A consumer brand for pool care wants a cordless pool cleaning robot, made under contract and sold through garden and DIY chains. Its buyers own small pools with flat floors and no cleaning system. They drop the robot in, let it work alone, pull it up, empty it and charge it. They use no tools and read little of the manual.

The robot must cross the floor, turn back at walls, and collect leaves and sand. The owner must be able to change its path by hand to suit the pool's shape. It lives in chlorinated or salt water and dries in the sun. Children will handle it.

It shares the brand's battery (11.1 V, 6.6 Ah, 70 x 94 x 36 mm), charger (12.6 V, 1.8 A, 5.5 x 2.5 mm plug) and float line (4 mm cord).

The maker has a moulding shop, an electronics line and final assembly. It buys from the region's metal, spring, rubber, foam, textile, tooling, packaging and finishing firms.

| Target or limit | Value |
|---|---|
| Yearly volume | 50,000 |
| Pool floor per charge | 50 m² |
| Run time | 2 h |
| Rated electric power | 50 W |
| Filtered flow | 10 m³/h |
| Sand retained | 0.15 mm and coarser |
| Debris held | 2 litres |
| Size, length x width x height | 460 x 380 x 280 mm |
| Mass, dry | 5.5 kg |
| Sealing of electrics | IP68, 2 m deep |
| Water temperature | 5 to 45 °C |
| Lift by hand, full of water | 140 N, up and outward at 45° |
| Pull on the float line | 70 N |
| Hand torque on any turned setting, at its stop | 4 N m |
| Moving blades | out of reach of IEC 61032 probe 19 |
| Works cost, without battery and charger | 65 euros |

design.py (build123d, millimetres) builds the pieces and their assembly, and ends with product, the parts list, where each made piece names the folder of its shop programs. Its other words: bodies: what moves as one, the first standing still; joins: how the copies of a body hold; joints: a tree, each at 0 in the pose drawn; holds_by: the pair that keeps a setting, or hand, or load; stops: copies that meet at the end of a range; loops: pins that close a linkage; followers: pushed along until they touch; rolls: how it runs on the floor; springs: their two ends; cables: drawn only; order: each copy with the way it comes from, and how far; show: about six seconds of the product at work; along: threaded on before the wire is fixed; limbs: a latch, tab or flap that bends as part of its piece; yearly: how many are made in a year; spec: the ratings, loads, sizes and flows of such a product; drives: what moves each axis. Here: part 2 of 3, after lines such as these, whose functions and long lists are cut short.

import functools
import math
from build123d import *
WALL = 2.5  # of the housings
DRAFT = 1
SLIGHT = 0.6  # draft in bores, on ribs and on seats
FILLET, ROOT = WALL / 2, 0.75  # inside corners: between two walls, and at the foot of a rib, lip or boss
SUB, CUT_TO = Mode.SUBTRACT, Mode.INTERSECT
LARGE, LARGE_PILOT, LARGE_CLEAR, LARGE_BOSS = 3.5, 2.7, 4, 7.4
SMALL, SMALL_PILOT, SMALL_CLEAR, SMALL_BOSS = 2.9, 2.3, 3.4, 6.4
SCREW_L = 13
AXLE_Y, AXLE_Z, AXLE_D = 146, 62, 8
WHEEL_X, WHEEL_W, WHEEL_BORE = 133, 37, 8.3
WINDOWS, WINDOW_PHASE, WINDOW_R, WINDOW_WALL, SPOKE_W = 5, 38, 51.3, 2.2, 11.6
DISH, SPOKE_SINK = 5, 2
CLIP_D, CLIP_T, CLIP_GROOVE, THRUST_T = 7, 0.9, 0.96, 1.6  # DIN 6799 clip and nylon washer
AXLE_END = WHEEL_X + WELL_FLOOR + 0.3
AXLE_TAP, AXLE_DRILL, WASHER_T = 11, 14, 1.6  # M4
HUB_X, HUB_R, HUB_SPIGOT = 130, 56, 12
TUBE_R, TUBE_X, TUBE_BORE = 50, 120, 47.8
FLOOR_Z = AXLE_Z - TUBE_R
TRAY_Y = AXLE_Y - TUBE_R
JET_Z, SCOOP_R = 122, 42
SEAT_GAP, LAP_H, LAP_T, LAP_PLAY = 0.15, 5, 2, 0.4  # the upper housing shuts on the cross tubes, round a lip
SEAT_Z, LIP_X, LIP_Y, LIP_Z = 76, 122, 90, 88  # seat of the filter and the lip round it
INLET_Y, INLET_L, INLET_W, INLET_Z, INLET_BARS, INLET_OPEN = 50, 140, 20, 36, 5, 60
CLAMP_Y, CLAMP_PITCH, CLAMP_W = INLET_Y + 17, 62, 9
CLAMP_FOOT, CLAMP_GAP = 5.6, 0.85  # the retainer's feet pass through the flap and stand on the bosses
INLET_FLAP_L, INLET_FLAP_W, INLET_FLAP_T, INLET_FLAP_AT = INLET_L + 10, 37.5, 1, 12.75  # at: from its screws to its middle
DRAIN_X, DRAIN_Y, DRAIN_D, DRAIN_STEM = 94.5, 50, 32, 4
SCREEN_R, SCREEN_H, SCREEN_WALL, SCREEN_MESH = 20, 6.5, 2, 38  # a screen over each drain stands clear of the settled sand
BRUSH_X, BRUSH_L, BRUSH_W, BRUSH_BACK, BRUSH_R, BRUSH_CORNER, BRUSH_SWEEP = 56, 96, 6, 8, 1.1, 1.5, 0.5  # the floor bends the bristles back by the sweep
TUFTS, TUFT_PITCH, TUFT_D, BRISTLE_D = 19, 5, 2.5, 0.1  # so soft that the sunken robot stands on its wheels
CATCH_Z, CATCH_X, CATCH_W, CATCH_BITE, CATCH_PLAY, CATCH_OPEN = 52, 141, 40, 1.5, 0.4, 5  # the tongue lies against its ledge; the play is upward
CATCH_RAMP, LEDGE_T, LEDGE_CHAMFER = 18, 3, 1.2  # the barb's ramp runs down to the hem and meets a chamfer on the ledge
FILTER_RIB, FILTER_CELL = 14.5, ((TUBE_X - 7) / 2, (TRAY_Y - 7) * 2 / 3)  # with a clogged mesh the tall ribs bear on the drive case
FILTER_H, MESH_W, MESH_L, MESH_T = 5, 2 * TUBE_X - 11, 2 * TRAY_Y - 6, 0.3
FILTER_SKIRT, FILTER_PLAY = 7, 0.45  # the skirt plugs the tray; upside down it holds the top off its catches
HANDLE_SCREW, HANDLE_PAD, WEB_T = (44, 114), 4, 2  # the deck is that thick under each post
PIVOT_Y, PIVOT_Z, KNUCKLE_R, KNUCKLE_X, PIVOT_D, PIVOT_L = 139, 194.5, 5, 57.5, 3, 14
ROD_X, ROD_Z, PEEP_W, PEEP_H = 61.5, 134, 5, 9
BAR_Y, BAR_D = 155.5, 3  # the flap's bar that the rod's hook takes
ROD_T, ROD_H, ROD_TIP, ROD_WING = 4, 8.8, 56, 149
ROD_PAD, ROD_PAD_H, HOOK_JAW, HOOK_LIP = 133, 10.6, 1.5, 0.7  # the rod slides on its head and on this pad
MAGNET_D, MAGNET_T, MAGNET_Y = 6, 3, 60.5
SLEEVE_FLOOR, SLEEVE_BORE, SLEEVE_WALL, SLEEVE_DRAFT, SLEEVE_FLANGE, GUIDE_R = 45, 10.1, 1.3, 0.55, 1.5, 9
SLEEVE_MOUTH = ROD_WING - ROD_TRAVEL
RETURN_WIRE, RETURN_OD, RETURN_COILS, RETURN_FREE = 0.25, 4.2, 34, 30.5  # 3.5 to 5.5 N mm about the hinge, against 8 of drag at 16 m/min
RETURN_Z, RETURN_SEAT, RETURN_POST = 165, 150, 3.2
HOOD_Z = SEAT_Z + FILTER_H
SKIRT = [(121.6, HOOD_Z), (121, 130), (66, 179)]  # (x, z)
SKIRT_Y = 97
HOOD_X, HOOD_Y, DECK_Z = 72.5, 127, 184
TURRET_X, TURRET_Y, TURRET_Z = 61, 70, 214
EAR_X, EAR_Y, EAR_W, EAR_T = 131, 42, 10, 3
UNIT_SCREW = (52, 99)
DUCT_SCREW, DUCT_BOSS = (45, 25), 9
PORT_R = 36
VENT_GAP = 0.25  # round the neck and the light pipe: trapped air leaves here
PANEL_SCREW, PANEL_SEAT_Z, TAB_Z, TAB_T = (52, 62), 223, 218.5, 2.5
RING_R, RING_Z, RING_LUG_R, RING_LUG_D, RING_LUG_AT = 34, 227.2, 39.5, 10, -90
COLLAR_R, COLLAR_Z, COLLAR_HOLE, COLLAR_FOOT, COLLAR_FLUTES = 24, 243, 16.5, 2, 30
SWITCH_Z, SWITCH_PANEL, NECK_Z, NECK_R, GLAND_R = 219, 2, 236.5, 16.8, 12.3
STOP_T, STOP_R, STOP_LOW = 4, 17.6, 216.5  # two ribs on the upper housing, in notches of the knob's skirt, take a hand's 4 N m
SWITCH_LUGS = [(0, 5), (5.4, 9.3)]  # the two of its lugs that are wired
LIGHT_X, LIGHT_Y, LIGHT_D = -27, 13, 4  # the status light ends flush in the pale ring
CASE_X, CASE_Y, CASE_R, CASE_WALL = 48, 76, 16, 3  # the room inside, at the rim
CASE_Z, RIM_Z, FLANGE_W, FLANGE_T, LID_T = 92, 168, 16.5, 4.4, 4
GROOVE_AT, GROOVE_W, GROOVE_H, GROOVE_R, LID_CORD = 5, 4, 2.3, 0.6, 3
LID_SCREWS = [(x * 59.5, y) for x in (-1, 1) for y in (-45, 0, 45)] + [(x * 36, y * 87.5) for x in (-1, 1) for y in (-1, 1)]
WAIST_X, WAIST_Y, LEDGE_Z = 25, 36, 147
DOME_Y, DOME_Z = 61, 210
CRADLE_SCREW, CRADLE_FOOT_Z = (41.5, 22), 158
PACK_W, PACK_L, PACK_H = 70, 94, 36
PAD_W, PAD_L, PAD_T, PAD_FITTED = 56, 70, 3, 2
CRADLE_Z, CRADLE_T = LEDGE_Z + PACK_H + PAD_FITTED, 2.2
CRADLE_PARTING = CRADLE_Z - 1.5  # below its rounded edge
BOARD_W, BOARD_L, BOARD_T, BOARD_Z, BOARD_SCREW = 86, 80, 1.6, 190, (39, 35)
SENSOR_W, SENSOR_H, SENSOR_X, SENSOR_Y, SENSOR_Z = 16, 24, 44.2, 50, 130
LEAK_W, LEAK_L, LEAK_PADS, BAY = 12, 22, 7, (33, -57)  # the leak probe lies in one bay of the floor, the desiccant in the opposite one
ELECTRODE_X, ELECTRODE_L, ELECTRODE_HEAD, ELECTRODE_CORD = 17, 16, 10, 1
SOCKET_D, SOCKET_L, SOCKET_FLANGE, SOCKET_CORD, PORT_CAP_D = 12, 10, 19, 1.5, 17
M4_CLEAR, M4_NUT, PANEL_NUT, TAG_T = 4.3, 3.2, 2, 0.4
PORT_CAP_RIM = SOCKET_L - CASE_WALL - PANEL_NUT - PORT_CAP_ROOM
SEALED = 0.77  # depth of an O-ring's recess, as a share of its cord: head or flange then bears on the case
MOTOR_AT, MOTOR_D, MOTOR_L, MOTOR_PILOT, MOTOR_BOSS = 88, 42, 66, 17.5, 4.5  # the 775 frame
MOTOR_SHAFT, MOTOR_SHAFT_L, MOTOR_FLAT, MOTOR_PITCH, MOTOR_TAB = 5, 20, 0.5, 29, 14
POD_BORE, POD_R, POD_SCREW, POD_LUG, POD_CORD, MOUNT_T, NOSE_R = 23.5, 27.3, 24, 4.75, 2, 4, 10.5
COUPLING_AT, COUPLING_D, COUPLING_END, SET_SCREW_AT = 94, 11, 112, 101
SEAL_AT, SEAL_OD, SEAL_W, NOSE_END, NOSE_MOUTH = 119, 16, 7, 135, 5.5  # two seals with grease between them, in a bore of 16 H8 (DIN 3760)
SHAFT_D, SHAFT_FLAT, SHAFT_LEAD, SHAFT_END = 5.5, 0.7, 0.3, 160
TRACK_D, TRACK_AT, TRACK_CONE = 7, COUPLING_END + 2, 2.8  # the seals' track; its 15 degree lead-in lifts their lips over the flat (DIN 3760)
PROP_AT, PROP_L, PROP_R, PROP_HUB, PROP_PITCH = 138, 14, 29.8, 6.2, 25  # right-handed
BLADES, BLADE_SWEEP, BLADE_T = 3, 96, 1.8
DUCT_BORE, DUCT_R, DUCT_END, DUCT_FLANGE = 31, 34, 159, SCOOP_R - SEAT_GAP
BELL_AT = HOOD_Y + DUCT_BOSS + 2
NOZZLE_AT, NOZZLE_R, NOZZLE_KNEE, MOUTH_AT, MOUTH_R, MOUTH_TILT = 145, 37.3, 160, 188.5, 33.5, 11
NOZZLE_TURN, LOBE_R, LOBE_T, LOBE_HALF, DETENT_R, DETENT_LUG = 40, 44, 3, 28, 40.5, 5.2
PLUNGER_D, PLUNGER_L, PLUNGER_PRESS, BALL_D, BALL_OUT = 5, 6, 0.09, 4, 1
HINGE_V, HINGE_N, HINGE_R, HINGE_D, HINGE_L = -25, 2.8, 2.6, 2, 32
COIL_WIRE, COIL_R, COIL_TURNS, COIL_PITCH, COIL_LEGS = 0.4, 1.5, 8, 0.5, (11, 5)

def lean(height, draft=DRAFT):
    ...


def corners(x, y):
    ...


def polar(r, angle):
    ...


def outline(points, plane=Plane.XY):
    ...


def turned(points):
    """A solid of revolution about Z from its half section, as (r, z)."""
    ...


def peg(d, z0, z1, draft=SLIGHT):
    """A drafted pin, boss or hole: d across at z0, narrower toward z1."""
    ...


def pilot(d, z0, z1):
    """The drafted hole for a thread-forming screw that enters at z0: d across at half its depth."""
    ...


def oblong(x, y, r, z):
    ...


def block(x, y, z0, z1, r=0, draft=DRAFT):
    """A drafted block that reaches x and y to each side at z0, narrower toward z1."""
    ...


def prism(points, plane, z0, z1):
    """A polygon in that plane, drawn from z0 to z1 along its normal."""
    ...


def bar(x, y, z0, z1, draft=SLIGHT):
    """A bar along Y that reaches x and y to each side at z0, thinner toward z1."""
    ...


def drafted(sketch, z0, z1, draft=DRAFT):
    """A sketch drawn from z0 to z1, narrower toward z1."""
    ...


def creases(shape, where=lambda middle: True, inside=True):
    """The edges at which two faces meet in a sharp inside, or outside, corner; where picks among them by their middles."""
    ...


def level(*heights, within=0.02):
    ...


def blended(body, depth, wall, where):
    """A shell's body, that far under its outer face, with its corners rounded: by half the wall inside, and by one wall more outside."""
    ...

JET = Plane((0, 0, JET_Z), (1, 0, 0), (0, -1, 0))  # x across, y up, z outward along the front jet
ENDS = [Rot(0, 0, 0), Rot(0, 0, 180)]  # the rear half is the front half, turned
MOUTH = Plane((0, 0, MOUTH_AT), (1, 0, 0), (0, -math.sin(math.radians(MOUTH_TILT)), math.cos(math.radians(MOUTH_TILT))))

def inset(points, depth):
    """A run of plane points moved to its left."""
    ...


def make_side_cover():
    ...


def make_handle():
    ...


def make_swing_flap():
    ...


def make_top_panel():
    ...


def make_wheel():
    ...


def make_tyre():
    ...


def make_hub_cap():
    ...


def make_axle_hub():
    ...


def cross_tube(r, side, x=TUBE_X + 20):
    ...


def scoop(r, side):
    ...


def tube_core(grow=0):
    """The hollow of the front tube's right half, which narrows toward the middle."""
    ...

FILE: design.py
def tray(grow=0):
    room = block(TUBE_X - WALL + 0.3 + grow, TRAY_Y + 0.3 + grow, 100, FLOOR_Z + WALL - grow, r=3 + grow, draft=SLIGHT)
    return room.fillet(FILLET + grow, room.edges().group_by(Axis.Z)[0])


def inlet(grow, z0, z1):
    return [Pos(0, side * INLET_Y) * block(INLET_L / 2 + grow, INLET_W / 2 + grow, z0, z1, r=4 + grow) for side in (-1, 1)]


def brush_slot(grow):
    slot = block(BRUSH_L / 2 + grow, BRUSH_W / 2 + grow, FLOOR_Z, FLOOR_Z + BRUSH_BACK + grow, r=BRUSH_CORNER + grow, draft=SLIGHT)
    slot = slot.fillet(BRUSH_R + grow, slot.edges().group_by(Axis.Z)[-1])
    return [Pos(side * BRUSH_X, 0) * slot for side in (-1, 1)]


def tube_lip():
    """The lip on the front tube that the upper housing's walls come down round; its top is chamfered to lead them in."""
    x, y, r = HOOD_X - WALL - LAP_PLAY, HOOD_Y - WALL - LAP_PLAY + 0.2, TUBE_R + LAP_H
    z = AXLE_Z + math.sqrt(TUBE_R ** 2 - (AXLE_Y - y) ** 2)
    crown = Pos(0, -AXLE_Y, AXLE_Z) * Plane.YZ.location * turned([(TUBE_R - 1, -x), (r - 3, -x), (r, 1.6 - x), (r, x - 1.6), (r - 3, x), (TUBE_R - 1, x)])
    view = [(-TRAY_Y - 2.1, SEAT_Z - 1), (-TRAY_Y - 2.4, z - 15), (2.2 - y, z + LAP_H), (1.4 - y, z + LAP_H), (0.05 - y, z + 2.5), (-y, z - 2), (-y, SEAT_Z - 1)]
    walls = block(x, HOOD_Y, HOOD_Z - 6, JET_Z) - block(x - LAP_T + 0.3, y - LAP_T + 0.2, JET_Z, HOOD_Z - 7, draft=SLIGHT)
    return (walls & crown & prism(view, Plane.YZ, -HOOD_X, HOOD_X)) - scoop(SCOOP_R, -1)


@functools.cache
def make_lower_housing():
    with BuildPart() as housing:
        with BuildSketch(Plane.YZ) as section:
            with Locations((0, AXLE_Z)):
                SlotCenterToCenter(2 * AXLE_Y, 2 * TUBE_R)
            with Locations((0, SEAT_Z + 50)):
                Rectangle(2 * AXLE_Y, 100, mode=SUB)
            with Locations((-AXLE_Y, AXLE_Z), (AXLE_Y, AXLE_Z)):
                Circle(TUBE_R)
            fillet([corner for corner in section.vertices() if abs(corner.Y - SEAT_Z) < 0.01 and abs(corner.X) < AXLE_Y], ROOT)
        extrude(amount=TUBE_X, both=True)
        add([tray(), scoop(SCOOP_R, -1), scoop(SCOOP_R, 1)], mode=SUB)
        add([end * solid for end in ENDS for solid in tube_lip().solids()])
        halves = [tube_core(), tube_core().mirror(Plane.YZ)]
        add([end * half for end in ENDS for half in halves], mode=SUB)
        add([cross_tube(AXLE_D / 2 + 1, side, WALL) for side in (-1, 1)], mode=SUB)  # the axle passes the tube's middle wall
        lip = prism([(TUBE_X - 1, SEAT_Z), (LIP_X, SEAT_Z), (LIP_X + 0.15, LIP_Z - 2), (LIP_X + 1.3, LIP_Z), (LIP_X + WALL, LIP_Z), (LIP_X + WALL, SEAT_Z - 1), (TUBE_X - 1, SEAT_Z - 5)], Plane.XZ, -LIP_Y, LIP_Y)
        notch = [(-EAR_W / 2 - 1, LIP_Z + 1), (-EAR_W / 2 - 0.4, HOOD_Z - 0.3), (EAR_W / 2 + 0.4, HOOD_Z - 0.3), (EAR_W / 2 + 1, LIP_Z + 1)]
        lip = lip.cut(*[Pos(0, y * EAR_Y) * prism(notch, Plane.YZ, LIP_X - 5, LIP_X + 5) for y in (-1, 1)])
        shelf = Pos(0, 0, CATCH_Z + LEDGE_T / 2) * Plane.YZ.location * block(CATCH_W / 2, LEDGE_T / 2, TUBE_X - 1, CATCH_X, draft=SLIGHT)
        shelf -= Pos(CATCH_X - LEDGE_CHAMFER, 0, CATCH_Z + LEDGE_T - 0.2) * Rot(0, -30, 0) * Pos(3, 0) * block(3, CATCH_W, -6, 6, draft=0)
        gussets = [Pos(0, y, CATCH_Z + 11) * Plane.YZ.location * block(1, 10, TUBE_X - 1, CATCH_X - 2, draft=SLIGHT)
                   & prism([(TUBE_X - 2, CATCH_Z), (CATCH_X + 1, CATCH_Z), (TUBE_X - 2, CATCH_Z + 20)], Plane.XZ, -30, 30) for y in (-15, 0, 15)]
        add([end * solid for end in ENDS for solid in (lip, shelf)])  # lip round the filter and ledges for the catches
        add([*inlet(2, FLOOR_Z + 1, INLET_Z), *brush_slot(2.2)])
        on_side = lambda middle: abs(middle.X) > TUBE_X - 0.1 and middle.Z < SEAT_Z - 1
        on_floor = lambda middle: FLOOR_Z + 1 < middle.Z < INLET_Z - 1 and abs(middle.Y) < TRAY_Y
        fillet(creases(housing.part, lambda middle: on_side(middle) or on_floor(middle)), FILLET)
        add([end * gusset for end in ENDS for gusset in gussets])
        screws = [Pos(k * CLAMP_PITCH, side * CLAMP_Y) for side in (-1, 1) for k in (-1, 0, 1)]  # land and bosses for the inlet flaps' retainers
        add([Pos(0, side * CLAMP_Y) * Rot(0, 0, 90) * bar(1, CLAMP_PITCH, FLOOR_Z + 1, INLET_Z) for side in (-1, 1)] + [at * peg(SMALL_BOSS + 0.4, FLOOR_Z + 1, INLET_Z) for at in screws])
        fillet(creases(housing.part, lambda middle: on_side(middle) or on_floor(middle) or level(SEAT_Z)(middle)), ROOT)
        add([at * peg(SMALL_PILOT + 0.1, INLET_Z, FLOOR_Z + WALL + 1, 0.5) for at in screws], mode=SUB)
        bars = [Pos(k * INLET_L / (INLET_BARS + 1), 0) * block(1, 80, INLET_Z, INLET_Z - 7) for k in range(-(INLET_BARS // 2), INLET_BARS // 2 + 1)]
        add([*[slot.cut(*bars) for slot in inlet(0, FLOOR_Z, INLET_Z)], *brush_slot(0)], mode=SUB)
        rim = SCREEN_R - SCREEN_WALL - 0.1
        for side in (-1, 1):  # drains, each with a rim that locates its screen
            with Locations((side * DRAIN_X, side * DRAIN_Y, FLOOR_Z)):
                add(turned([(rim - 1.6, WALL - 1), (rim, WALL - 1), (rim - 0.04, WALL + 1.5), (rim - 0.5, WALL + 2), (rim - 1.5, WALL + 2)]))
                Cylinder(DRAIN_STEM / 2, 4 * WALL, mode=SUB)
                with PolarLocations(9.5, 6):
                    Cylinder(3.5, 4 * WALL, mode=SUB)
    return housing.part


# ---------------------------------------------------------------- filter, valves and brushes

@functools.cache
def make_filter_mesh():
    with BuildPart() as mesh:
        with BuildSketch():
            RectangleRounded(MESH_W, MESH_L, 3)
        extrude(amount=MESH_T)
    return mesh.part


def filter_windows():
    """Twelve windows between the frame's ribs."""
    x, y = FILTER_CELL[0] / 2, FILTER_CELL[1] / 2
    return [Pos((2 * i - 3) * x, (2 * j - 2) * y) * block(x - 1.3, y - 1.3, FILTER_H + 1, -1, r=3) for i in range(4) for j in range(3)]


@functools.cache
def make_filter_frame():
    x, y = LIP_X - 0.6, SKIRT_Y + 0.5
    with BuildPart() as frame:
        add(block(x, y, 0, FILTER_H, r=1))
        add(block(x - 3, y - 3.2, FILTER_H, WALL, r=6) - block(TUBE_X - 5.7, TRAY_Y - 5.7, 0, FILTER_H + 1, r=5), mode=SUB)
        across, along = TUBE_X - WALL - FILTER_PLAY, TRAY_Y - FILTER_PLAY
        add(block(across, along, 0, -FILTER_SKIRT, r=3, draft=2) - block(across - 1.7, along - 1.7, -FILTER_SKIRT, 0, r=1.5))
        add([*filter_windows(), make_filter_mesh()], mode=SUB)
        for side in (-1, 1):
            add(Pos(side * FILTER_CELL[0], 0) * block(1.25, 1.5 * FILTER_CELL[1], FILTER_H, FILTER_RIB))
            add(Pos(0, side * FILTER_CELL[1] / 2) * block(2 * FILTER_CELL[0], 1.25, FILTER_H, FILTER_RIB))
    return frame.part


@functools.cache
def make_inlet_flap():
    with BuildPart() as flap:
        with BuildSketch():
            with Locations((0, INLET_FLAP_AT)):
                RectangleRounded(INLET_FLAP_L, INLET_FLAP_W, 4)
            with GridLocations(CLAMP_PITCH, 0, 3, 1):
                Circle(CLAMP_FOOT / 2, mode=SUB)
        extrude(amount=INLET_FLAP_T)
    return flap.part


@functools.cache
def make_retainer():
    with BuildPart() as strip:
        add(block(INLET_L / 2 + 3, CLAMP_W / 2, 0, WALL, r=3))
        with GridLocations(CLAMP_PITCH, 0, 3, 1):
            add(peg(CLAMP_FOOT - 0.2, 0, -CLAMP_GAP))
            Hole(SMALL_CLEAR / 2)
    return strip.part


@functools.cache
def make_drain_flap():
    stem = DRAIN_STEM / 2
    with BuildPart() as flap:
        add(turned([(0, -1.6), (stem + 3, -1.6), (DRAIN_D / 2, -0.8), (DRAIN_D / 2, 0), (stem, 0), (stem, WALL), (stem + 0.7, WALL), (stem + 0.7, WALL + 0.6), (1, WALL + 4), (0, WALL + 4)]))
    return flap.part


@functools.cache
def make_drain_mesh():
    with BuildPart() as mesh:
        with BuildSketch():
            Circle(SCREEN_MESH / 2)
        extrude(amount=MESH_T)
    return mesh.part


@functools.cache
def make_drain_screen():
    bore = SCREEN_R - SCREEN_WALL
    with BuildPart() as screen:
        add(turned([(bore - 1.5, 0), (SCREEN_R, 0), (SCREEN_R - 0.12, SCREEN_H), (bore + 0.04, SCREEN_H), (bore - 0.04, SCREEN_WALL), (bore - 1.45, SCREEN_WALL)]))
        with PolarLocations(0, 2, angular_range=180):  # ribs under the mesh
            add(block(bore - 0.5, 1, 0, SCREEN_WALL))
        add(make_drain_mesh(), mode=SUB)
    return screen.part


@functools.cache
def make_brush():
    with BuildPart() as brush:
        add(block(BRUSH_L / 2, BRUSH_W / 2, 0, BRUSH_BACK - 0.2, r=BRUSH_CORNER, draft=SLIGHT))
        fillet(brush.edges().group_by(Axis.Z)[-1], BRUSH_R)
        add(block(BRUSH_L / 2 + 0.25, BRUSH_W / 2 + 0.25, 2, 5, r=BRUSH_CORNER + 0.25, draft=5))  # a soft barb all round grips the slot
        with BuildSketch():
            with GridLocations(TUFT_PITCH, 0, TUFTS, 1):
                Circle(TUFT_D / 2)
        extrude(amount=-FLOOR_Z - BRUSH_SWEEP)
    return brush.part


@functools.cache
def make_axle():
    r = AXLE_D / 2
    with BuildPart() as axle:
        groove = [(r, HUB_X), (CLIP_D / 2, HUB_X), (CLIP_D / 2, HUB_X + CLIP_GROOVE), (r, HUB_X + CLIP_GROOVE)]
        end = [(r, AXLE_END - 0.5), (r - 0.5, AXLE_END), (2, AXLE_END), (2, AXLE_END - AXLE_TAP), (1.65, AXLE_END - AXLE_TAP), (1.65, AXLE_END - AXLE_DRILL), (0, AXLE_END - AXLE_DRILL - 0.6)]
        half = groove + end
        add(turned([(x, -z) for x, z in half[::-1]] + half))
    return axle.part


# ---------------------------------------------------------------- upper housing and flap rods

@functools.cache
def hood_body(depth):
    low = HOOD_Z - depth
    side = [(x, z) for x, z in inset(SKIRT, depth)]
    side[0] = (side[0][0] + lean(depth, 0.7), low)
    skirt = prism(side + [(-x, z) for x, z in side[::-1]], Plane.XZ, -120, 120) & block(SKIRT[0][0] + 1.5 - depth, SKIRT_Y - depth, low, DECK_Z, r=9 - depth)
    foot, head = HOOD_Y - depth * 0.75, HOOD_Y - depth * 1.2  # upright outside, where the duct seats
    middle = bar(HOOD_X - depth, 140, low, DECK_Z - depth, DRAFT) & prism([(foot, low), (head, DECK_Z + 1), (-head, DECK_Z + 1), (-foot, low)], Plane.YZ, -90, 90)
    turret = block(TURRET_X - depth, TURRET_Y - depth, DECK_Z - 4, TURRET_Z - depth, r=6 - depth)
    return blended(skirt.fuse(middle, turret).clean(), depth, WALL, lambda middle: middle.Z > HOOD_Z)


def sleeve_r(station):
    """The bore of a rod's sleeve, which widens toward its mouth."""
    return SLEEVE_BORE / 2 + lean(station - SLEEVE_FLOOR, SLEEVE_DRAFT)


def hood_end_holes():
    """What the side core of the front end forms: the pump's port, two screw holes and the socket of the rod's sleeve."""
    holes = [peg(2 * PORT_R, HOOD_Y + 1, HOOD_Y - 5)]
    holes += [Pos(x * DUCT_SCREW[0], DUCT_SCREW[1]) * pilot(LARGE_PILOT, HOOD_Y + DUCT_BOSS + 1, HOOD_Y - 1) for x in (-1, 1)]
    holes.append(Pos(-ROD_X, ROD_Z - JET_Z) * peg(2 * (sleeve_r(SLEEVE_MOUTH) + SLEEVE_WALL + 0.08), SLEEVE_MOUTH, HOOD_Y - 5, SLEEVE_DRAFT))
    return [JET.location * hole for hole in holes]


@functools.cache
def make_upper_housing():
    with BuildPart() as hood:
        add(hood_body(0))
        add(hood_body(WALL), mode=SUB)
        add([cross_tube(TUBE_R + SEAT_GAP, side) for side in (-1, 1)], mode=SUB)
        add([Pos(x * (EAR_X - 3), y) * block(8, EAR_W / 2, HOOD_Z, HOOD_Z + EAR_T, r=1) for x, y in corners(1, EAR_Y)])  # ears for the side covers
        seat = RING_Z - COLLAR_FOOT  # the collar stands on this ring
        add(turned([(COLLAR_R - 1.6, TURRET_Z - 1), (COLLAR_R + 0.8, TURRET_Z - 1), (COLLAR_R + 0.6, seat), (COLLAR_R - 1.4, seat)]))
        fillet(creases(hood.part, level(HOOD_Z + EAR_T, TURRET_Z)), FILLET)
        with Locations(*corners(HANDLE_SCREW[0], HANDLE_SCREW[1] + 2.5)):
            add(block(6.5, 9, DECK_Z - 1, DECK_Z - HANDLE_PAD))
        with Locations(*corners(*UNIT_SCREW)):
            add(peg(LARGE_BOSS, DECK_Z - 1, RIM_Z + LID_T))
        with Locations(*corners(*PANEL_SCREW)):
            add([peg(SMALL_BOSS, TURRET_Z - 1, TAB_Z), peg(SMALL_BOSS, TURRET_Z - 1, TAB_Z - 11.5)])
        with PolarLocations(RING_LUG_R, 3, start_angle=RING_LUG_AT):
            add(peg(SMALL_BOSS, TURRET_Z - 1, RING_Z - 2))
        bosses = [Pos(x * DUCT_SCREW[0], DUCT_SCREW[1]) * peg(LARGE_BOSS, HOOD_Y - 1, HOOD_Y + DUCT_BOSS) for x in (-1, 1)]
        bosses.append(Pos(-ROD_X, ROD_Z - JET_Z) * peg(2 * GUIDE_R, HOOD_Y - 2, SLEEVE_MOUTH - SLEEVE_FLANGE))
        add([end * JET.location * boss for end in ENDS for boss in bosses])
        fillet(creases(hood.part), ROOT)
        foot = LARGE_BOSS / 2 - 0.05  # half sockets stop and centre the handles' posts
        socket = turned([(foot, DECK_Z - 1), (foot + 1.7, DECK_Z - 1), (foot + 1.6, DECK_Z + 2.5), (foot + 0.08, DECK_Z + 2.5)]).split(Plane.XZ, Keep.BOTTOM)
        add([end * Pos(x * HANDLE_SCREW[0], -HANDLE_SCREW[1]) * socket for end in ENDS for x in (-1, 1)])
        with PolarLocations((STOP_R + COLLAR_R - 0.5) / 2, 2):  # ribs from the collar's ring inward end the knob's turn
            add(block((COLLAR_R - 0.5 - STOP_R) / 2, STOP_T / 2, TURRET_Z - 1, seat - 0.2, draft=SLIGHT))
        with Locations(*corners(HANDLE_SCREW[0], HOOD_Y - 3.4)):  # shoulders on the deck's round edge carry the handles' toes
            add(block(2.5, 3, DECK_Z - 3, DECK_Z))
        grip = RETURN_OD - 2 * RETURN_WIRE + 0.06  # the post's root grips the spring's end coil
        posts = (peg(RETURN_POST, HOOD_Y - 1, RETURN_SEAT - 8), peg(grip, HOOD_Y - 0.1, HOOD_Y + 1))
        add([end * JET.location * Pos(-ROD_X, RETURN_Z - JET_Z) * post for end in ENDS for post in posts])
        pilots = [Pos(*at) * pilot(LARGE_PILOT, RIM_Z, DECK_Z - 2) for at in corners(*UNIT_SCREW)]
        pilots += [Pos(*at) * pilot(SMALL_PILOT, TAB_Z, TAB_Z - 10) for at in corners(*PANEL_SCREW)]
        pilots += [Pos(*polar(RING_LUG_R, RING_LUG_AT + 120 * k)) * pilot(SMALL_PILOT, RING_Z, TURRET_Z - 1) for k in range(3)]
        holes = [((0, 0), 2 * (NECK_R + VENT_GAP), TURRET_Z), ((LIGHT_X, LIGHT_Y), LIGHT_D + 4 * VENT_GAP, TURRET_Z)]
        holes += [(at, LARGE_CLEAR, DECK_Z) for at in corners(*HANDLE_SCREW)] + [(at, LARGE_CLEAR, HOOD_Z + EAR_T) for at in corners(EAR_X, EAR_Y)]
        add([*pilots, *[Pos(*at) * peg(d, z - 5, z + 1, 0) for at, d, z in holes], *[end * hole for end in ENDS for hole in hood_end_holes()]], mode=SUB)
    return hood.part


@functools.cache
def make_rod():
    h, slot = ROD_H / 2, BAR_D / 2 + 0.15
    edge = [(ROD_TIP - 1, h - 2.5), (ROD_TIP + 1.5, h), (ROD_PAD - 4, h), (ROD_PAD, ROD_PAD_H / 2), (ROD_WING, ROD_PAD_H / 2), (ROD_WING, 8), (ROD_WING + 2, 8)]
    back, jaw, nose = BAR_Y - slot, BAR_Y + slot, BAR_Y + slot + HOOK_JAW
    with BuildPart() as rod:
        with BuildSketch():
            Polygon(*[(y, -z) for y, z in edge], (ROD_WING + 2, -5.4), (nose, -5.4), (nose, 2), (jaw, 3.8), (ROD_WING + 2, 3.8), *edge[::-1], align=None)
            with Locations((BAR_Y, 0.3)):  # the rod hangs on the flap's bar by this hook, and its lip keeps it there while the handle is fitted
                Circle(slot, mode=SUB)
            Polygon((back, 0.3), (back, -2.2), (back - HOOK_LIP, -2.9), (back - HOOK_LIP, -6), (jaw - HOOK_LIP, -6), (jaw - HOOK_LIP, -4.2), (jaw, -3.7), (jaw, 0.3), align=None, mode=SUB)
        extrude(amount=ROD_T / 2, both=True)
        for side in (-1, 1):
            add(Pos((MAGNET_Y + 6 + ROD_WING - 3) / 2, 0) * block((ROD_WING - 9 - MAGNET_Y) / 2, h - 1.8, side * ROD_T, side * 0.9, r=1.5), mode=SUB)
        add(Pos(MAGNET_Y, 0) * peg(MAGNET_D + 0.1, -ROD_T, MAGNET_T - ROD_T / 2, 0), mode=SUB)
    return rod.part


@functools.cache
def make_rod_sleeve():
    tip, flange, r = SLEEVE_FLOOR - SLEEVE_WALL, SLEEVE_MOUTH - SLEEVE_FLANGE, SLEEVE_BORE / 2
    with BuildPart() as sleeve:
        add(turned([(0, tip), (r + 0.5, tip), (r + SLEEVE_WALL, SLEEVE_FLOOR), (sleeve_r(flange) + SLEEVE_WALL, flange), (GUIDE_R, flange), (GUIDE_R, SLEEVE_MOUTH),
                    (sleeve_r(SLEEVE_MOUTH) + 0.8, SLEEVE_MOUTH), (sleeve_r(SLEEVE_MOUTH - 1), SLEEVE_MOUTH - 1), (r, SLEEVE_FLOOR), (0, SLEEVE_FLOOR)]))
    return sleeve.part


@functools.cache
def make_return_spring():
    with BuildPart() as spring:
        with BuildSketch():
            Circle(RETURN_OD / 2)
            Circle(RETURN_OD / 2 - RETURN_WIRE, mode=SUB)
        extrude(amount=RETURN_SEAT - HOOD_Y)
    return spring.part


COIL_DIP = math.degrees(math.asin((HINGE_N - COIL_R - COIL_WIRE / 2) / COIL_LEGS[1]))  # the short leg dips onto the nozzle's lip
COIL_HALF = COIL_TURNS * COIL_PITCH / 2


@functools.cache
def make_flap_spring():
    with BuildPart() as spring:
        with BuildSketch(Plane.YZ):
            Circle(COIL_R + COIL_WIRE / 2)
            Circle(COIL_R - COIL_WIRE / 2, mode=SUB)
        extrude(amount=COIL_HALF + COIL_WIRE / 2, both=True)
        for x, dip, length in ((COIL_HALF - 0.02, 0, COIL_LEGS[0]), (0.02 - COIL_HALF, COIL_DIP, -COIL_LEGS[1])):
            add(Rot(dip, 0, 0) * Pos(x, 0, -COIL_R) * Rot(-90, 0, 0) * peg(COIL_WIRE - 0.02, 0, length, 0))
    return spring.part


# ---------------------------------------------------------------- sealed drive unit

@functools.cache
def case_body(depth):
    """The tub, with a waist whose ledges carry the battery."""
    out = CASE_WALL - depth
    tub = block(CASE_X + out, CASE_Y + out, RIM_Z + (depth > 0), CASE_Z + depth, r=CASE_R + out)
    waist = [Pos(side * (WAIST_X + CASE_WALL + 30), 0) * block(30 + depth, WAIST_Y + depth, CASE_Z - 1, LEDGE_Z - out, r=3 + depth) for side in (-1, 1)]
    return blended(tub.cut(*waist), depth, CASE_WALL, lambda middle: middle.Z < RIM_Z - 1)


def rim_outline(more, z):
    return oblong(CASE_X + more, CASE_Y + more, CASE_R + more, z)


def pod_holes():
    """What the side core of the front end forms: the motor's bore with its seal seat, and four screw holes."""
    seat, z = POD_BORE + 0.725 * POD_CORD, MOTOR_AT - 1.4 * POD_CORD
    bore = turned([(0, CASE_Y - 4), (POD_BORE - 0.05, CASE_Y - 4), (POD_BORE + 0.08, z), (seat, z), (seat, MOTOR_AT - 0.4), (seat + 0.8, MOTOR_AT + 0.4), (0, MOTOR_AT + 0.4)])
    pilots = [Pos(*at) * pilot(LARGE_PILOT, MOTOR_AT + 1, MOTOR_AT - 10.5) for at in corners(POD_SCREW, POD_SCREW)]
    return [JET.location * hole for hole in (bore, *pilots)]


@functools.cache
def make_drive_case():
    under = RIM_Z - FLANGE_T
    with BuildPart() as case:
        add(case_body(0))
        add(Solid.make_loft([rim_outline(2, under), rim_outline(FLANGE_W - 0.1, under + 0.6), rim_outline(FLANGE_W, RIM_Z)], ruled=True))
        fillet(creases(case.part), CASE_WALL / 2)
        pod = [peg(2 * POD_R + 0.3, CASE_Y - 2, MOTOR_AT), *[Pos(*at) * peg(LARGE_BOSS, CASE_Y - 2, MOTOR_AT) for at in corners(POD_SCREW, POD_SCREW)]]
        add([end * JET.location * solid for end in ENDS for solid in pod])
        add([Pos(*at) * peg(LARGE_BOSS, RIM_Z - 1, RIM_Z - 12) for at in LID_SCREWS])
        fillet(creases(case.part), ROOT)
        webs = [Rot(0, 0, a) * Pos(POD_R + 1.5, 0) * block(3.5, 1, CASE_Y - 2, MOTOR_AT - 1, draft=SLIGHT) for a in (45, 135, 225, 315)]
        add([end * JET.location * web for end in ENDS for web in webs])
        add(case_body(CASE_WALL), mode=SUB)
        chamfer(case.faces().sort_by(Axis.Z)[-1].inner_wires()[0].edges(), ROOT)  # it leads the lid's lip in
        add([Pos(*at) * peg(SMALL_BOSS, LEDGE_Z - 1, CRADLE_FOOT_Z) for at in corners(*CRADLE_SCREW)])
        fillet(creases(case.part, lambda middle: level(LEDGE_Z)(middle) and abs(middle.Y) < WAIST_Y), ROOT)
        groove = Solid.extrude(Face(rim_outline(GROOVE_AT + GROOVE_W / 2, RIM_Z), [rim_outline(GROOVE_AT - GROOVE_W / 2, RIM_Z)]), (0, 0, -GROOVE_H))
        pilots = [Pos(*at) * pilot(LARGE_PILOT, RIM_Z, RIM_Z - 10.5) for at in LID_SCREWS]
        pilots += [Pos(*at) * pilot(SMALL_PILOT, CRADLE_FOOT_Z, LEDGE_Z - 0.5) for at in corners(*CRADLE_SCREW)]
        add([groove.fillet(GROOVE_R, groove.edges().group_by(Axis.Z)[0]), *pilots, *[end * hole for end in ENDS for hole in pod_holes()]], mode=SUB)
        top, low = SENSOR_Z + SENSOR_H / 2 - 4, SENSOR_Z - SENSOR_H / 2  # grooved ribs that take the sensor boards
        ribs = [Pos(-SENSOR_X - 1.5, -SENSOR_Y + y * (SENSOR_W / 2 + 0.3)) * block(4.2, 1.8, CASE_Z + 2, top, draft=SLIGHT) for y in (-1, 1)]
        slot = Pos(0.8 - SENSOR_X, -SENSOR_Y) * block(BOARD_T / 2 + 0.25, SENSOR_W / 2 + 0.3, top + 1, low, draft=SLIGHT)
        add([end * ((rib - slot) & case_body(CASE_WALL / 2)) for end in ENDS for rib in ribs])
        floor = CASE_Z + CASE_WALL  # charging socket with two flats, and the electrodes; each has a recess for its O-ring
        add(peg(SOCKET_D + 0.2, CASE_Z - 1, floor + 1, 0) & block(SOCKET_D, SOCKET_D / 2 - 0.4, CASE_Z - 1, floor + 1, draft=0), mode=SUB)
        add(peg(SOCKET_D + 2.75 * SOCKET_CORD, floor + 1, floor - SEALED * SOCKET_CORD), mode=SUB)
        with Locations((-ELECTRODE_X, 0), (ELECTRODE_X, 0)):
            add([peg(M4_CLEAR, CASE_Z, floor + 1, 0), peg(4 + 2.6 * ELECTRODE_CORD, CASE_Z - 1, CASE_Z + SEALED * ELECTRODE_CORD)], mode=SUB)
    return case.part


def dome(depth):
    body = block(CASE_X - depth, DOME_Y + CASE_WALL - depth, RIM_Z - 5 * depth / CASE_WALL, DOME_Z - depth, r=CASE_R + 4 - depth)
    return body.fillet(1.5 * CASE_WALL - depth, body.edges().group_by(Axis.Z)[-1])


@functools.cache
def make_drive_lid():
    gland, bore = NECK_Z - 4.4, GLAND_R + 0.2
    with BuildPart() as lid:
        with BuildSketch() as plate:
            RectangleRounded(2 * (CASE_X + FLANGE_W), 2 * (CASE_Y + FLANGE_W), CASE_R + FLANGE_W)
            for x, y in corners(*UNIT_SCREW):  # ears that hang the unit under the deck
                SlotCenterPoint((x * 0.93, y * 0.9), (x, y), 12)
        add([drafted(plate.sketch, RIM_Z, RIM_Z + LID_T), dome(0), peg(2 * NECK_R, DOME_Z - 1, NECK_Z)])
        fillet(creases(lid.part, level(RIM_Z + LID_T, DOME_Z)), CASE_WALL / 2)
        add(block(CASE_X - 0.3, CASE_Y - 0.3, RIM_Z, RIM_Z - 4, r=CASE_R - 0.3, draft=4) - block(CASE_X - 2.6, CASE_Y - 2.6, RIM_Z - 5, RIM_Z, r=CASE_R - 2.6))
        fillet(creases(lid.part, level(RIM_Z)), ROOT)
        add(dome(CASE_WALL), mode=SUB)
        add(turned([(0, DOME_Z - 4), (14.1, DOME_Z - 4), (13.9, SWITCH_Z), (5.1, SWITCH_Z), (5.1, SWITCH_Z + SWITCH_PANEL), (bore - 0.1, SWITCH_Z + SWITCH_PANEL), (bore + 0.02, gland),
                    (bore + 1.32, gland), (bore + 1.38, NECK_Z - 0.5), (bore + 1.9, NECK_Z), (0, NECK_Z)]), mode=SUB)
        fillet(creases(lid.part, level(DOME_Z - CASE_WALL), inside=False), 1.5 * CASE_WALL)
        fillet(creases(lid.part, level(SWITCH_Z)), FILLET)
        fillet(creases(lid.part, level(SWITCH_Z + SWITCH_PANEL)), ROOT)
        add(Pos(10.5, 0) * peg(3.1, SWITCH_Z - 1, SWITCH_Z + SWITCH_PANEL + 0.5, 0), mode=SUB)  # the switch's locating peg
        add(Pos(LIGHT_X, LIGHT_Y) * peg(LIGHT_D + 0.1, DOME_Z - 4, DOME_Z + 1, 0), mode=SUB)
        with Locations(*LID_SCREWS, *corners(*UNIT_SCREW)):
            add(peg(LARGE_CLEAR, RIM_Z - 1, RIM_Z + LID_T + 1, 0), mode=SUB)
    return lid.part


@functools.cache
def make_lid_seal():
    with BuildPart() as seal:
        with BuildSketch(Plane.XZ):
            with Locations((CASE_X + GROOVE_AT, 0)):
                Circle(LID_CORD / 2)
        sweep(path=rim_outline(GROOVE_AT, 0))
    return seal.part


@functools.cache
def make_light_pipe():
    with BuildPart() as pipe:
        r, low, high = LIGHT_D / 2, BOARD_Z + 5 - DOME_Z, RING_Z + WALL - DOME_Z
        add(turned([(0, low), (r - lean(low, SLIGHT), low), (r, 0), (r + 1.5, 0), (r + 1.5, 1.2), (r, 1.2), (r - lean(high, SLIGHT), high), (0, high)]))
    return pipe.part

@functools.cache
def make_cradle():
    x, y = PACK_W / 2 + 0.3, PACK_L / 2 + 0.4
    room = block(x + 0.3, y + 0.3, CRADLE_FOOT_Z - 1, CRADLE_Z, draft=SLIGHT)
    with BuildPart() as cradle:
        add(block(x + CRADLE_T, y + CRADLE_T, CRADLE_PARTING, CRADLE_Z + CRADLE_T, r=1.7 * CRADLE_T, draft=SLIGHT))
        fillet(cradle.edges().group_by(Axis.Z)[-1], 1.5 * CRADLE_T)
        skirt = block(x + CRADLE_T, y + CRADLE_T, CRADLE_PARTING, CRADLE_Z - 12, r=1.7 * CRADLE_T, draft=SLIGHT)
        add((skirt - block(x + 5, BOARD_SCREW[1], CRADLE_Z - 13, CRADLE_Z, draft=SLIGHT)).solids())  # it goes round both ends of the pack
        legs = block(x + CRADLE_T + lean(CRADLE_PARTING - CRADLE_FOOT_Z, SLIGHT), y, CRADLE_FOOT_Z, CRADLE_PARTING, draft=SLIGHT)
        add(legs & block(y, CRADLE_SCREW[1] + 6, CRADLE_Z + CRADLE_T, CRADLE_FOOT_Z, draft=3.2))
        add(block(CRADLE_SCREW[0] + 4, CRADLE_SCREW[1] + 4.1, CRADLE_FOOT_Z, CRADLE_FOOT_Z + WALL, r=2))
        fillet(creases(cradle.part, level(CRADLE_FOOT_Z + WALL)), CRADLE_T / 2)
        add(room.fillet(CRADLE_T / 2, [edge for edge in room.edges() if edge.center().Z > CRADLE_FOOT_Z]), mode=SUB)
        with Locations(*corners(*BOARD_SCREW)):
            add([peg(SMALL_BOSS, CRADLE_PARTING, BOARD_Z), peg(SMALL_BOSS, CRADLE_PARTING, BOARD_Z - 13.5)])
            add(pilot(SMALL_PILOT, BOARD_Z, BOARD_Z - 12.3), mode=SUB)
        with Locations(*corners(*CRADLE_SCREW)):
            add(peg(SMALL_CLEAR, CRADLE_FOOT_Z - 1, CRADLE_FOOT_Z + 3, 0), mode=SUB)
    return cradle.part


@functools.cache
def make_battery():
    with BuildPart() as pack:  # five cells under four, with the protection board, in a shrink sleeve
        with BuildSketch(Plane.YZ):
            with Locations((0, PACK_H / 2)):
                RectangleRounded(PACK_L, PACK_H, 9.3)
        extrude(amount=PACK_W / 2, both=True)
    return pack.part


@functools.cache
def make_battery_pad():
    with BuildPart() as pad:
        with BuildSketch():
            RectangleRounded(PAD_W, PAD_L, 3)
        extrude(amount=PAD_T)
    return pad.part


@functools.cache
def make_main_board():
    with BuildPart() as board:
        with BuildSketch():
            RectangleRounded(BOARD_W, BOARD_L, 3)
            with Locations(*corners(*BOARD_SCREW)):
                Circle(1.6, mode=SUB)
        extrude(amount=BOARD_T)
    return board.part


@functools.cache
def make_sensor_board():
    with BuildPart() as board:
        with BuildSketch():
            RectangleRounded(SENSOR_W, SENSOR_H, 1)
        extrude(amount=BOARD_T)
    return board.part


@functools.cache
def make_leak_board():
    with BuildPart() as board:
        with BuildSketch():
            RectangleRounded(LEAK_W, LEAK_L, 1)
        extrude(amount=BOARD_T)
    return board.part


# ---------------------------------------------------------------- pumps

def mount_holes(grow=0):
    """Cored holes for the motor's two screws, and for the mount's four."""
    holes = [((side * MOTOR_PITCH / 2, 0), M4_CLEAR) for side in (-1, 1)] + [(at, LARGE_CLEAR) for at in corners(POD_SCREW, POD_SCREW)]
    return [Pos(*at) * peg(d + 2 * (grow + lean(MOUNT_T + 1, 4.8)), MOTOR_AT - 1, MOTOR_AT + MOUNT_T, 4.8) for at, d in holes]


@functools.cache
def make_motor_mount():
    """Of metal: it seats the screws' seals, and passes the motor's heat to the water."""
    face, spigot, seat, shoulder = MOTOR_AT + MOUNT_T, MOTOR_PILOT / 2 + 0.02, SEAL_OD / 2, SEAL_AT + 2 * SEAL_W
    with BuildPart() as mount:
        with BuildSketch() as flange:
            Circle(POD_R)
            with PolarLocations(POD_SCREW * math.sqrt(2) - 5, 4, start_angle=45):
                SlotCenterToCenter(10, 2 * POD_LUG)
            Rectangle(2 * (POD_SCREW + POD_LUG), 10)  # land for the die's gate
        add(drafted(flange.sketch, MOTOR_AT, face, 2.5))
        add(turned([(MOTOR_D / 2 + 0.25, MOTOR_AT), (POD_BORE - 0.08, MOTOR_AT), (POD_BORE - 0.25, MOTOR_AT - 4), (POD_BORE - 0.7, MOTOR_AT - 5), (MOTOR_D / 2 + 0.63, MOTOR_AT - 5)]))
        add(peg(2 * NOSE_R, face, NOSE_END, 0.75))
        fillet([e for e in mount.edges().filter_by(GeomType.CIRCLE) if abs(e.radius - NOSE_R) < 0.01], 0.5)
        add(turned([(0, MOTOR_AT), (spigot + 0.4, MOTOR_AT), (spigot, MOTOR_AT + 0.4), (spigot, face + 1), (seat + 0.35, SEAL_AT - 2.5), (seat, SEAL_AT - 1), (seat, shoulder),
                    (NOSE_MOUTH + 0.25, shoulder), (NOSE_MOUTH, NOSE_END), (0, NOSE_END)]), mode=SUB)
        add(mount_holes(), mode=SUB)
    return mount.part


SHAFT_NECK = PROP_AT + PROP_L + 0.2  # where the M4 end begins: the nut tightens on this shoulder, not on the plastic hub
SHAFT_SOCKET = MOTOR_AT + MOTOR_SHAFT_L - 0.3  # the motor shaft's chamfer stops on this step; the motor's two ball bearings carry the propeller


@functools.cache
def make_propeller_shaft():
    r, big = SHAFT_D / 2, COUPLING_D / 2
    with BuildPart() as shaft:
        add(turned([(MOTOR_SHAFT / 2 + 0.31, COUPLING_AT), (big - 0.3, COUPLING_AT), (big, COUPLING_AT + 0.3), (big, COUPLING_END), (TRACK_D / 2, TRACK_AT), (TRACK_D / 2, PROP_AT - TRACK_CONE), (r, PROP_AT),
                    (r, SHAFT_NECK - 3 * SHAFT_LEAD), (r - SHAFT_LEAD, SHAFT_NECK), (1.5, SHAFT_NECK), (1.5, SHAFT_NECK + 1.3), (2, SHAFT_NECK + 1.3), (2, SHAFT_END - 0.5), (1.5, SHAFT_END), (0, SHAFT_END),
                    (0, SHAFT_SOCKET + 1.9), (2.4, SHAFT_SOCKET + 1), (2.4, SHAFT_SOCKET), (MOTOR_SHAFT / 2 + 0.01, SHAFT_SOCKET), (MOTOR_SHAFT / 2 + 0.01, COUPLING_AT + 0.3)]))
        add(Pos(0, r - SHAFT_FLAT + 3) * block(5, 3, PROP_AT, SHAFT_NECK + 0.1, draft=0), mode=SUB)
        add(Pos(0, 0, SET_SCREW_AT) * Rot(-90, 0, 0) * peg(3, 0, big + 1, 0), mode=SUB)  # M3 set screw
    return shaft.part


def blade_section(angle, r0, r1, below, above):
    """A radial section on the blades' helix."""
    z = PROP_AT + PROP_L / 2 + PROP_PITCH * angle / 360
    return outline([(r0, z - below), (r1, z - below), (r1, z + above), (r0, z + above)], Plane.XZ).rotate(Axis.Z, angle)


@functools.cache
def make_propeller():
    fullness = [(0.72, 0.55), (0.93, 0.85), (0.99, 1), (1, 1), (0.99, 1), (0.93, 0.85), (0.72, 0.55)]  # of radius and thickness, from edge to edge
    sections = [blade_section(BLADE_SWEEP * (k / 6 - 0.5), PROP_HUB - 1.5, PROP_R * r, BLADE_T * t / 2, BLADE_T * t / 2) for k, (r, t) in enumerate(fullness)]
    with BuildPart() as propeller:
        middle = PROP_AT + PROP_L / 2
        add(turned([(0, PROP_AT), (PROP_HUB - 0.12, PROP_AT), (PROP_HUB, middle), (PROP_HUB - 0.12, PROP_AT + PROP_L), (0, PROP_AT + PROP_L)]), rotation=(0, 0, 60))
        with PolarLocations(0, BLADES):
            add(Solid.make_loft(sections))
        bore = turned([(0, PROP_AT), (SHAFT_D / 2 + 0.5, PROP_AT), (SHAFT_D / 2 + 0.19, PROP_AT + 0.4), (SHAFT_D / 2 + 0.06, PROP_AT + PROP_L), (0, PROP_AT + PROP_L)])
        add(bore - Pos(0, SHAFT_D / 2 - SHAFT_FLAT + 3.02) * block(5, 3, SHAFT_NECK + 1, PROP_AT - 1, draft=0.55), mode=SUB)
    return propeller.part


@functools.cache
def make_duct():
    face, less, top = HOOD_Y + WALL, lean(DUCT_END - HOOD_Y, SLIGHT), NOZZLE_AT - 0.2
    with BuildPart() as duct:
        with BuildSketch(Plane.XY.offset(HOOD_Y)):
            Circle(DUCT_FLANGE)
            for side in (-1, 1):
                SlotCenterPoint((side * DUCT_SCREW[0] * 0.8, DUCT_SCREW[1] * 0.8), (side * DUCT_SCREW[0], DUCT_SCREW[1]), 14.4)
            SlotCenterPoint((0, DETENT_R - 4), (0, DETENT_R), 2 * DETENT_LUG)
            Circle(DUCT_BORE, mode=SUB)
            Circle(NOSE_R + 2)  # safety screen: a hub on the motor mount's nose, two rings and eight bars; its slots of 5 keep out IEC 61032 probe 19
            with PolarLocations((DUCT_BORE + NOSE_R) / 2 + 1, 8):
                Rectangle(DUCT_BORE - NOSE_R, 1.6)
            for r in (18.4, 25.1):
                add(Face(Wire.make_circle(r + 0.9), [Wire.make_circle(r - 0.9)]))
            Circle(NOSE_R + 0.1, mode=SUB)
        extrude(amount=WALL)
        add(turned([(DUCT_BORE, face), (DUCT_R, face), (DUCT_R - less, DUCT_END - 0.8), (DUCT_R - less - 0.7, DUCT_END), (DUCT_BORE + less, DUCT_END)]))
        on_flange = lambda middle: level(face)(middle) and math.hypot(middle.X, middle.Y) > DUCT_BORE + 1
        fillet(creases(duct.part, on_flange), FILLET)
        cups = [Pos(side * DUCT_SCREW[0], DUCT_SCREW[1]) for side in (-1, 1)]  # they locate on the housing's bosses
        add([*[cup * peg(LARGE_BOSS + 4.8, face, BELL_AT) for cup in cups], Pos(0, DETENT_R) * peg(PLUNGER_D + 3.4, face, top)])
        fillet(creases(duct.part, on_flange), ROOT)
        with Locations(*cups):
            mouth = peg(LARGE_BOSS + 0.5 + 2 * ROOT, HOOD_Y, HOOD_Y + 2 * ROOT, 45)  # it leads the boss in, and clears its foot
            add([peg(LARGE_BOSS + 0.5, HOOD_Y, HOOD_Y + DUCT_BOSS), mouth, peg(LARGE_CLEAR, HOOD_Y, BELL_AT, 0)], mode=SUB)
        with Locations((0, DETENT_R)):  # seat of the detent
            add([peg(PLUNGER_D - PLUNGER_PRESS, top, top - PLUNGER_L, 0), peg(PLUNGER_D - 1, HOOD_Y, top - PLUNGER_L + 1)], mode=SUB)
    return duct.part


# ---------------------------------------------------------------- bought parts

@functools.cache
def make_motor():
    back = -MOTOR_L
    with BuildPart() as motor:
        r, bore = MOTOR_D / 2, MOTOR_SHAFT / 2 + 0.02
        add(turned([(0, back - 3), (7.5, back - 3), (7.5, back), (r - 0.5, back), (r - 0.5, back + 6), (r, back + 6), (r, -1), (r - 1, 0), (MOTOR_PILOT / 2, 0), (MOTOR_PILOT / 2, MOTOR_BOSS), (bore, MOTOR_BOSS), (bore, -10), (0, -10)]))
        with Locations((-MOTOR_PITCH / 2, 0), (MOTOR_PITCH / 2, 0)):
            add(peg(4, 0, -8, 0), mode=SUB)
        with Locations((-MOTOR_TAB, 0), (MOTOR_TAB, 0)):
            add(block(0.25, 2.4, back, back - 6, draft=0))
        with Locations((0, r, -12), (0, -r, -12)):
            Box(14, 4, 6, mode=SUB)
    return motor.part


@functools.cache
def make_motor_shaft():
    with BuildPart() as shaft:
        r = MOTOR_SHAFT / 2
        add(turned([(0, -9.8), (r, -9.8), (r, MOTOR_SHAFT_L - 0.4), (r - 0.4, MOTOR_SHAFT_L), (0, MOTOR_SHAFT_L)]))
        add(Pos(0, r - MOTOR_FLAT + 2) * block(4, 2, MOTOR_BOSS + 3, MOTOR_SHAFT_L + 1, draft=0), mode=SUB)
    return shaft.part


@functools.cache
def make_desiccant():
    with BuildPart() as sachet:
        with BuildSketch(Plane.XZ):
            with Locations((0, 3)):
                SlotOverall(18, 6)
        extrude(amount=12, both=True)
    return sachet.part


@functools.cache
def make_shaft_seal():
    r, h, w = TRACK_D / 2, (SEAL_OD - TRACK_D) / 2, SEAL_W
    ring = [(0.93, 0), (1.025, 0.1), (1.025, 0.9), (0.93, 1), (0.76, 1), (0.72, 0.95), (0.72, 0.28)]
    lip = [(0.3, 0.28), (0.25, 0.42), (0.3, 0.56), (0.3, 0.76), (0.36, 0.8), (0.36, 0.88), (0.3, 0.95), (0.23, 0.95), (-0.04, 0.76), (-0.04, 0.62), (0.1, 0.28), (0.15, 0.2), (-0.02, 0.1), (-0.02, 0.04), (0.22, 0)]
    with BuildPart() as seal:  # drawn free: the rubber rim has its press allowance, and the lips lie a little inside the track
        add(turned([(r + a * h, b * w) for a, b in ring] + [(r + a * 1.4 * h, b * w) for a, b in lip]))
    return seal.part


@functools.cache
def make_tube(bore, outside, length):
    with BuildPart() as tube:
        with BuildSketch():
            Circle(outside / 2)
            Circle(bore / 2, mode=SUB)
        extrude(amount=length)
    return tube.part


@functools.cache
def make_pin(d, length):
    with BuildPart() as pin:
        Cylinder(d / 2, length, align=(Align.CENTER, Align.CENTER, Align.MIN))
        chamfer(pin.edges().filter_by(GeomType.CIRCLE), min(0.1 * d, 0.3))
    return pin.part


@functools.cache
def make_spring_pin(d, length):
    with BuildPart() as pin:
        add(make_pin(d, length))
        Hole(0.32 * d)
    return pin.part


@functools.cache
def make_o_ring(bore, cord):
    with BuildPart() as ring:
        Torus((bore + cord) / 2, cord / 2)
    return ring.part


@functools.cache
def make_screw(d, length, head, high, pointed=False):
    """A pan head screw with a cross recess."""
    r, tip = d / 2, (0.1 * d, 0.8 * d) if pointed else (0.39 * d, 0.12 * d)
    with BuildPart() as screw:
        add(turned([(0, -length), (tip[0], -length), (r, tip[1] - length), (r, 0), (head / 2, 0), (head / 2, 0.5 * high), (0.32 * head, high), (0, high)]))
        with BuildSketch(Plane.XY.offset(high)):
            Rectangle(0.5 * head, 0.13 * head)
            Rectangle(0.13 * head, 0.5 * head)
        extrude(amount=-0.6 * high, mode=SUB)
    return screw.part


@functools.cache
def make_cap_screw():
    with BuildPart() as screw:  # M4 x 10; its small head clears the motor mount's nose
        add(turned([(0, -10), (1.55, -10), (2, -9.52), (2, 0), (3.5, 0), (3.5, 3.6), (3.15, 4), (0, 4)]))
        with BuildSketch(Plane.XY.offset(4)):
            RegularPolygon(1.5, 6, major_radius=False)
        extrude(amount=-2.2, mode=SUB)
    return screw.part


@functools.cache
def make_set_screw():
    with BuildPart() as screw:
        add(turned([(0, -4), (1.15, -4), (1.5, -3.64), (1.5, 0), (0, 0)]))
        with BuildSketch():
            RegularPolygon(0.75, 6, major_radius=False)
        extrude(amount=-1.56, mode=SUB)
    return screw.part


@functools.cache
def make_nut(d, flats, high, collar=0):
    with BuildPart() as nut:
        with BuildSketch():
            RegularPolygon(flats / 2, 6, major_radius=False)
        extrude(amount=high)
        if collar:
            add(turned([(0, high), (flats / 2 - 0.2, high), (flats / 2 - 0.7, high + collar), (0, high + collar)]))
        Hole(d / 2)
    return nut.part


@functools.cache
def make_e_clip():
    with BuildPart() as clip:
        with BuildSketch():
            Circle(CLIP_D)
            Circle(CLIP_D / 2, mode=SUB)
            Polygon((0, -2.92), (2, -2.92), (8, -3.3), (8, 3.3), (2, 2.92), (0, 2.92), align=None, mode=SUB)
        extrude(amount=CLIP_T)
    return clip.part


@functools.cache
def make_solder_tag():
    with BuildPart() as tag:
        with BuildSketch():
            Circle(4)
            SlotCenterPoint((0, -6), (0, -9), 3)
            Circle(2.15, mode=SUB)
        extrude(amount=TAG_T)
    return tag.part


@functools.cache
def make_plunger():
    with BuildPart() as plunger:
        r = BALL_D / 2 + 0.03
        add(turned([(0, -PLUNGER_L), (PLUNGER_D / 2 - 0.3, -PLUNGER_L), (PLUNGER_D / 2, 0.5 - PLUNGER_L), (PLUNGER_D / 2, 0), (r - 0.17, 0), (r - 0.17, -0.1), (r, -0.3), (r, 0.6 - PLUNGER_L), (0, 0.6 - PLUNGER_L)]))
    return plunger.part


@functools.cache
def make_ball():
    with BuildPart() as ball:
        Sphere(BALL_D / 2)
    return ball.part


@functools.cache
def make_switch():
    with BuildPart() as switch:  # 26 mm body, M10 x 0.75 bush, 6 mm shaft
        add(turned([(0, -14.5), (13, -14.5), (13, -8.7), (12.2, -8.7), (12.2, 0), (5, 0), (5, 7.5), (4.5, 8), (3.05, 8), (3.05, -4.1), (0, -4.1)]))
        add(Pos(10.5, 0) * peg(2.8, 0, 1.8, 0))
        with Locations(*SWITCH_LUGS):
            add(block(1, 0.25, -14.5, -20.5, draft=0))
    return switch.part


@functools.cache
def make_switch_shaft():
    with BuildPart() as shaft:
        add(turned([(0, -4), (3, -4), (3, 19.5), (2.5, 20), (0, 20)]))
        add(Pos(0, 4.5) * block(5, 3, 10, 21, draft=0), mode=SUB)
    return shaft.part


@functools.cache
def make_socket():
    with BuildPart() as socket:  # fitted from inside; takes the charger's 5.5 x 2.5 barrel plug
        add(peg(SOCKET_D, 0, -SOCKET_L, 0) & block(SOCKET_D, SOCKET_D / 2 - 0.5, 1, -SOCKET_L - 1, draft=0))
        add(turned([(0, 0), (SOCKET_FLANGE / 2, 0), (SOCKET_FLANGE / 2, 2), (5.5, 2), (5.5, 10), (0, 10)]))
        add(peg(6.3, -SOCKET_L, 0, 0), mode=SUB)
        add(peg(2.45, 0, 1 - SOCKET_L, 0))
        with Locations((-3, 0), (3, 0)):
            add(block(0.2, 1.1, 10, 14.5, draft=0))
    return socket.part


@functools.cache
def make_port_cap():
    rim, r = PORT_CAP_RIM, PORT_CAP_D / 2
    with BuildPart() as cap:  # from the socket's mouth, on which its gasket bears
        add(turned([(0, -2.5), (r - 0.7, -2.5), (r, -1.8), (r, rim), (SOCKET_D / 2, rim), (SOCKET_D / 2, -SEALED), (0, -SEALED)]))
        with PolarLocations(r + 0.5, 12):
            add(peg(2.2, -3, rim - 1, 0), mode=SUB)
    return cap.part


FLIP = Rot(180, 0, 0)
JETS = [end * JET.location for end in ENDS]
HUBS = [Plane((s * WHEEL_X, y * AXLE_Y, AXLE_Z), (0, s, 0), (s, 0, 0)).location for y in (-1, 1) for s in (-1, 1)]
ROD = Plane((-ROD_X, 0, ROD_Z), (0, -1, 0), (-1, 0, 0)).location
SENSOR = Plane((BOARD_T - SENSOR_X, -SENSOR_Y, SENSOR_Z), (0, -1, 0), (-1, 0, 0)).location  # the chip faces the wall and the magnet
SCREEN = Pos(DRAIN_X, DRAIN_Y, FLOOR_Z + WALL + SCREEN_H) * FLIP
HINGE = MOUTH.location * Pos(0, HINGE_V, HINGE_N)
TAG_Z = CASE_Z + CASE_WALL + WASHER_T + M4_NUT  # each electrode's tag lies between two nuts, which lock each other

if __name__ == "__main__":
    large, small = make_screw(LARGE, SCREW_L, 6.6, 2.9, True), make_screw(SMALL, SCREW_L, 5.5, 2.41, True)
    m4, sides = make_screw(4, 10, 8, 3.1), (-1, 1)
    face, floor = MOTOR_AT + MOUNT_T, CASE_Z + CASE_WALL
    assembly = Compound(children=[
        Location() * make_lower_housing(),  # Lower housing-1
        *[e * Pos(0, -CLAMP_Y, INLET_Z) * make_inlet_flap() for e in ENDS],  # Inlet flap
        *[e * Pos(0, -CLAMP_Y, INLET_Z + CLAMP_GAP) * make_retainer() for e in ENDS],  # Flap retainer
        *[e * Pos(k * CLAMP_PITCH, -CLAMP_Y, INLET_Z + CLAMP_GAP + WALL) * small for e in ENDS for k in (-1, 0, 1)],  # Retainer screw
        *[e * Pos(DRAIN_X, DRAIN_Y, FLOOR_Z) * make_drain_flap() for e in ENDS],  # Drain flap
        *[e * SCREEN * make_drain_screen() for e in ENDS],  # Drain screen
        *[e * SCREEN * make_drain_mesh() for e in ENDS],  # Drain mesh
        *[e * Pos(BRUSH_X, 0, FLOOR_Z) * make_brush() for e in ENDS],  # Brush
        *[e * Pos(0, -AXLE_Y, AXLE_Z) * Plane.YZ.location * make_axle() for e in ENDS],  # Axle
        *[h * Pos(0, 0, TUBE_X - WHEEL_X) * Rot(0, 0, -45 * y * s) * make_axle_hub() for h, (y, s) in zip(HUBS, corners(1, 1))],  # Axle hub
        *[h * Pos(0, 0, HUB_X - WHEEL_X + 0.05) * make_e_clip() for h in HUBS],  # Axle clip
        *[h * Pos(0, 0, -THRUST_T - 0.3) * make_tube(8.4, 16, THRUST_T) for h in HUBS],  # Thrust washer
        *[h * Rot(0, 0, WINDOW_PHASE) * make_wheel() for h in HUBS],  # Wheel
        *[h * make_tyre() for h in HUBS],  # Tyre
        *[h * Pos(0, 0, AXLE_END - WHEEL_X) * make_tube(4.3, 12, WASHER_T) for h in HUBS],  # Wheel washer
        *[h * Pos(0, 0, AXLE_END - WHEEL_X + WASHER_T) * m4 for h in HUBS],  # Wheel screw, thread lock
        *[h * Rot(0, 0, WINDOW_PHASE) * Pos(0, 0, WHEEL_W - DISH) * make_hub_cap() for h in HUBS],  # Hub cap
        Pos(0, 0, SEAT_Z) * make_filter_frame(),  # Filter frame-1
        Pos(0, 0, SEAT_Z) * make_filter_mesh(),  # Filter mesh-1

        Location() * make_upper_housing(),  # Upper housing-1
        *[e * make_side_cover() for e in ENDS],  # Side cover
        *[e * Pos(EAR_X, y * EAR_Y, HOOD_Z) * FLIP * large for e in ENDS for y in sides],  # Cover screw
        Location() * make_top_panel(),  # Top panel-1
        *[Pos(*at, PANEL_SEAT_Z) * small for at in corners(*PANEL_SCREW)],  # Panel screw
        *[e * make_handle() for e in ENDS],  # Handle
        *[e * Pos(x * HANDLE_SCREW[0], -HANDLE_SCREW[1], DECK_Z - HANDLE_PAD) * FLIP * large for e in ENDS for x in sides],  # Handle screw
        *[e * make_swing_flap() for e in ENDS],  # Swing flap
        *[e * Pos(x * (KNUCKLE_X - 1) - PIVOT_L / 2, -PIVOT_Y, PIVOT_Z) * Plane.YZ.location * make_spring_pin(PIVOT_D, PIVOT_L) for e in ENDS for x in sides],  # Swing pin
        *[j * Pos(-ROD_X, ROD_Z - JET_Z) * make_rod_sleeve() for j in JETS],  # Rod sleeve
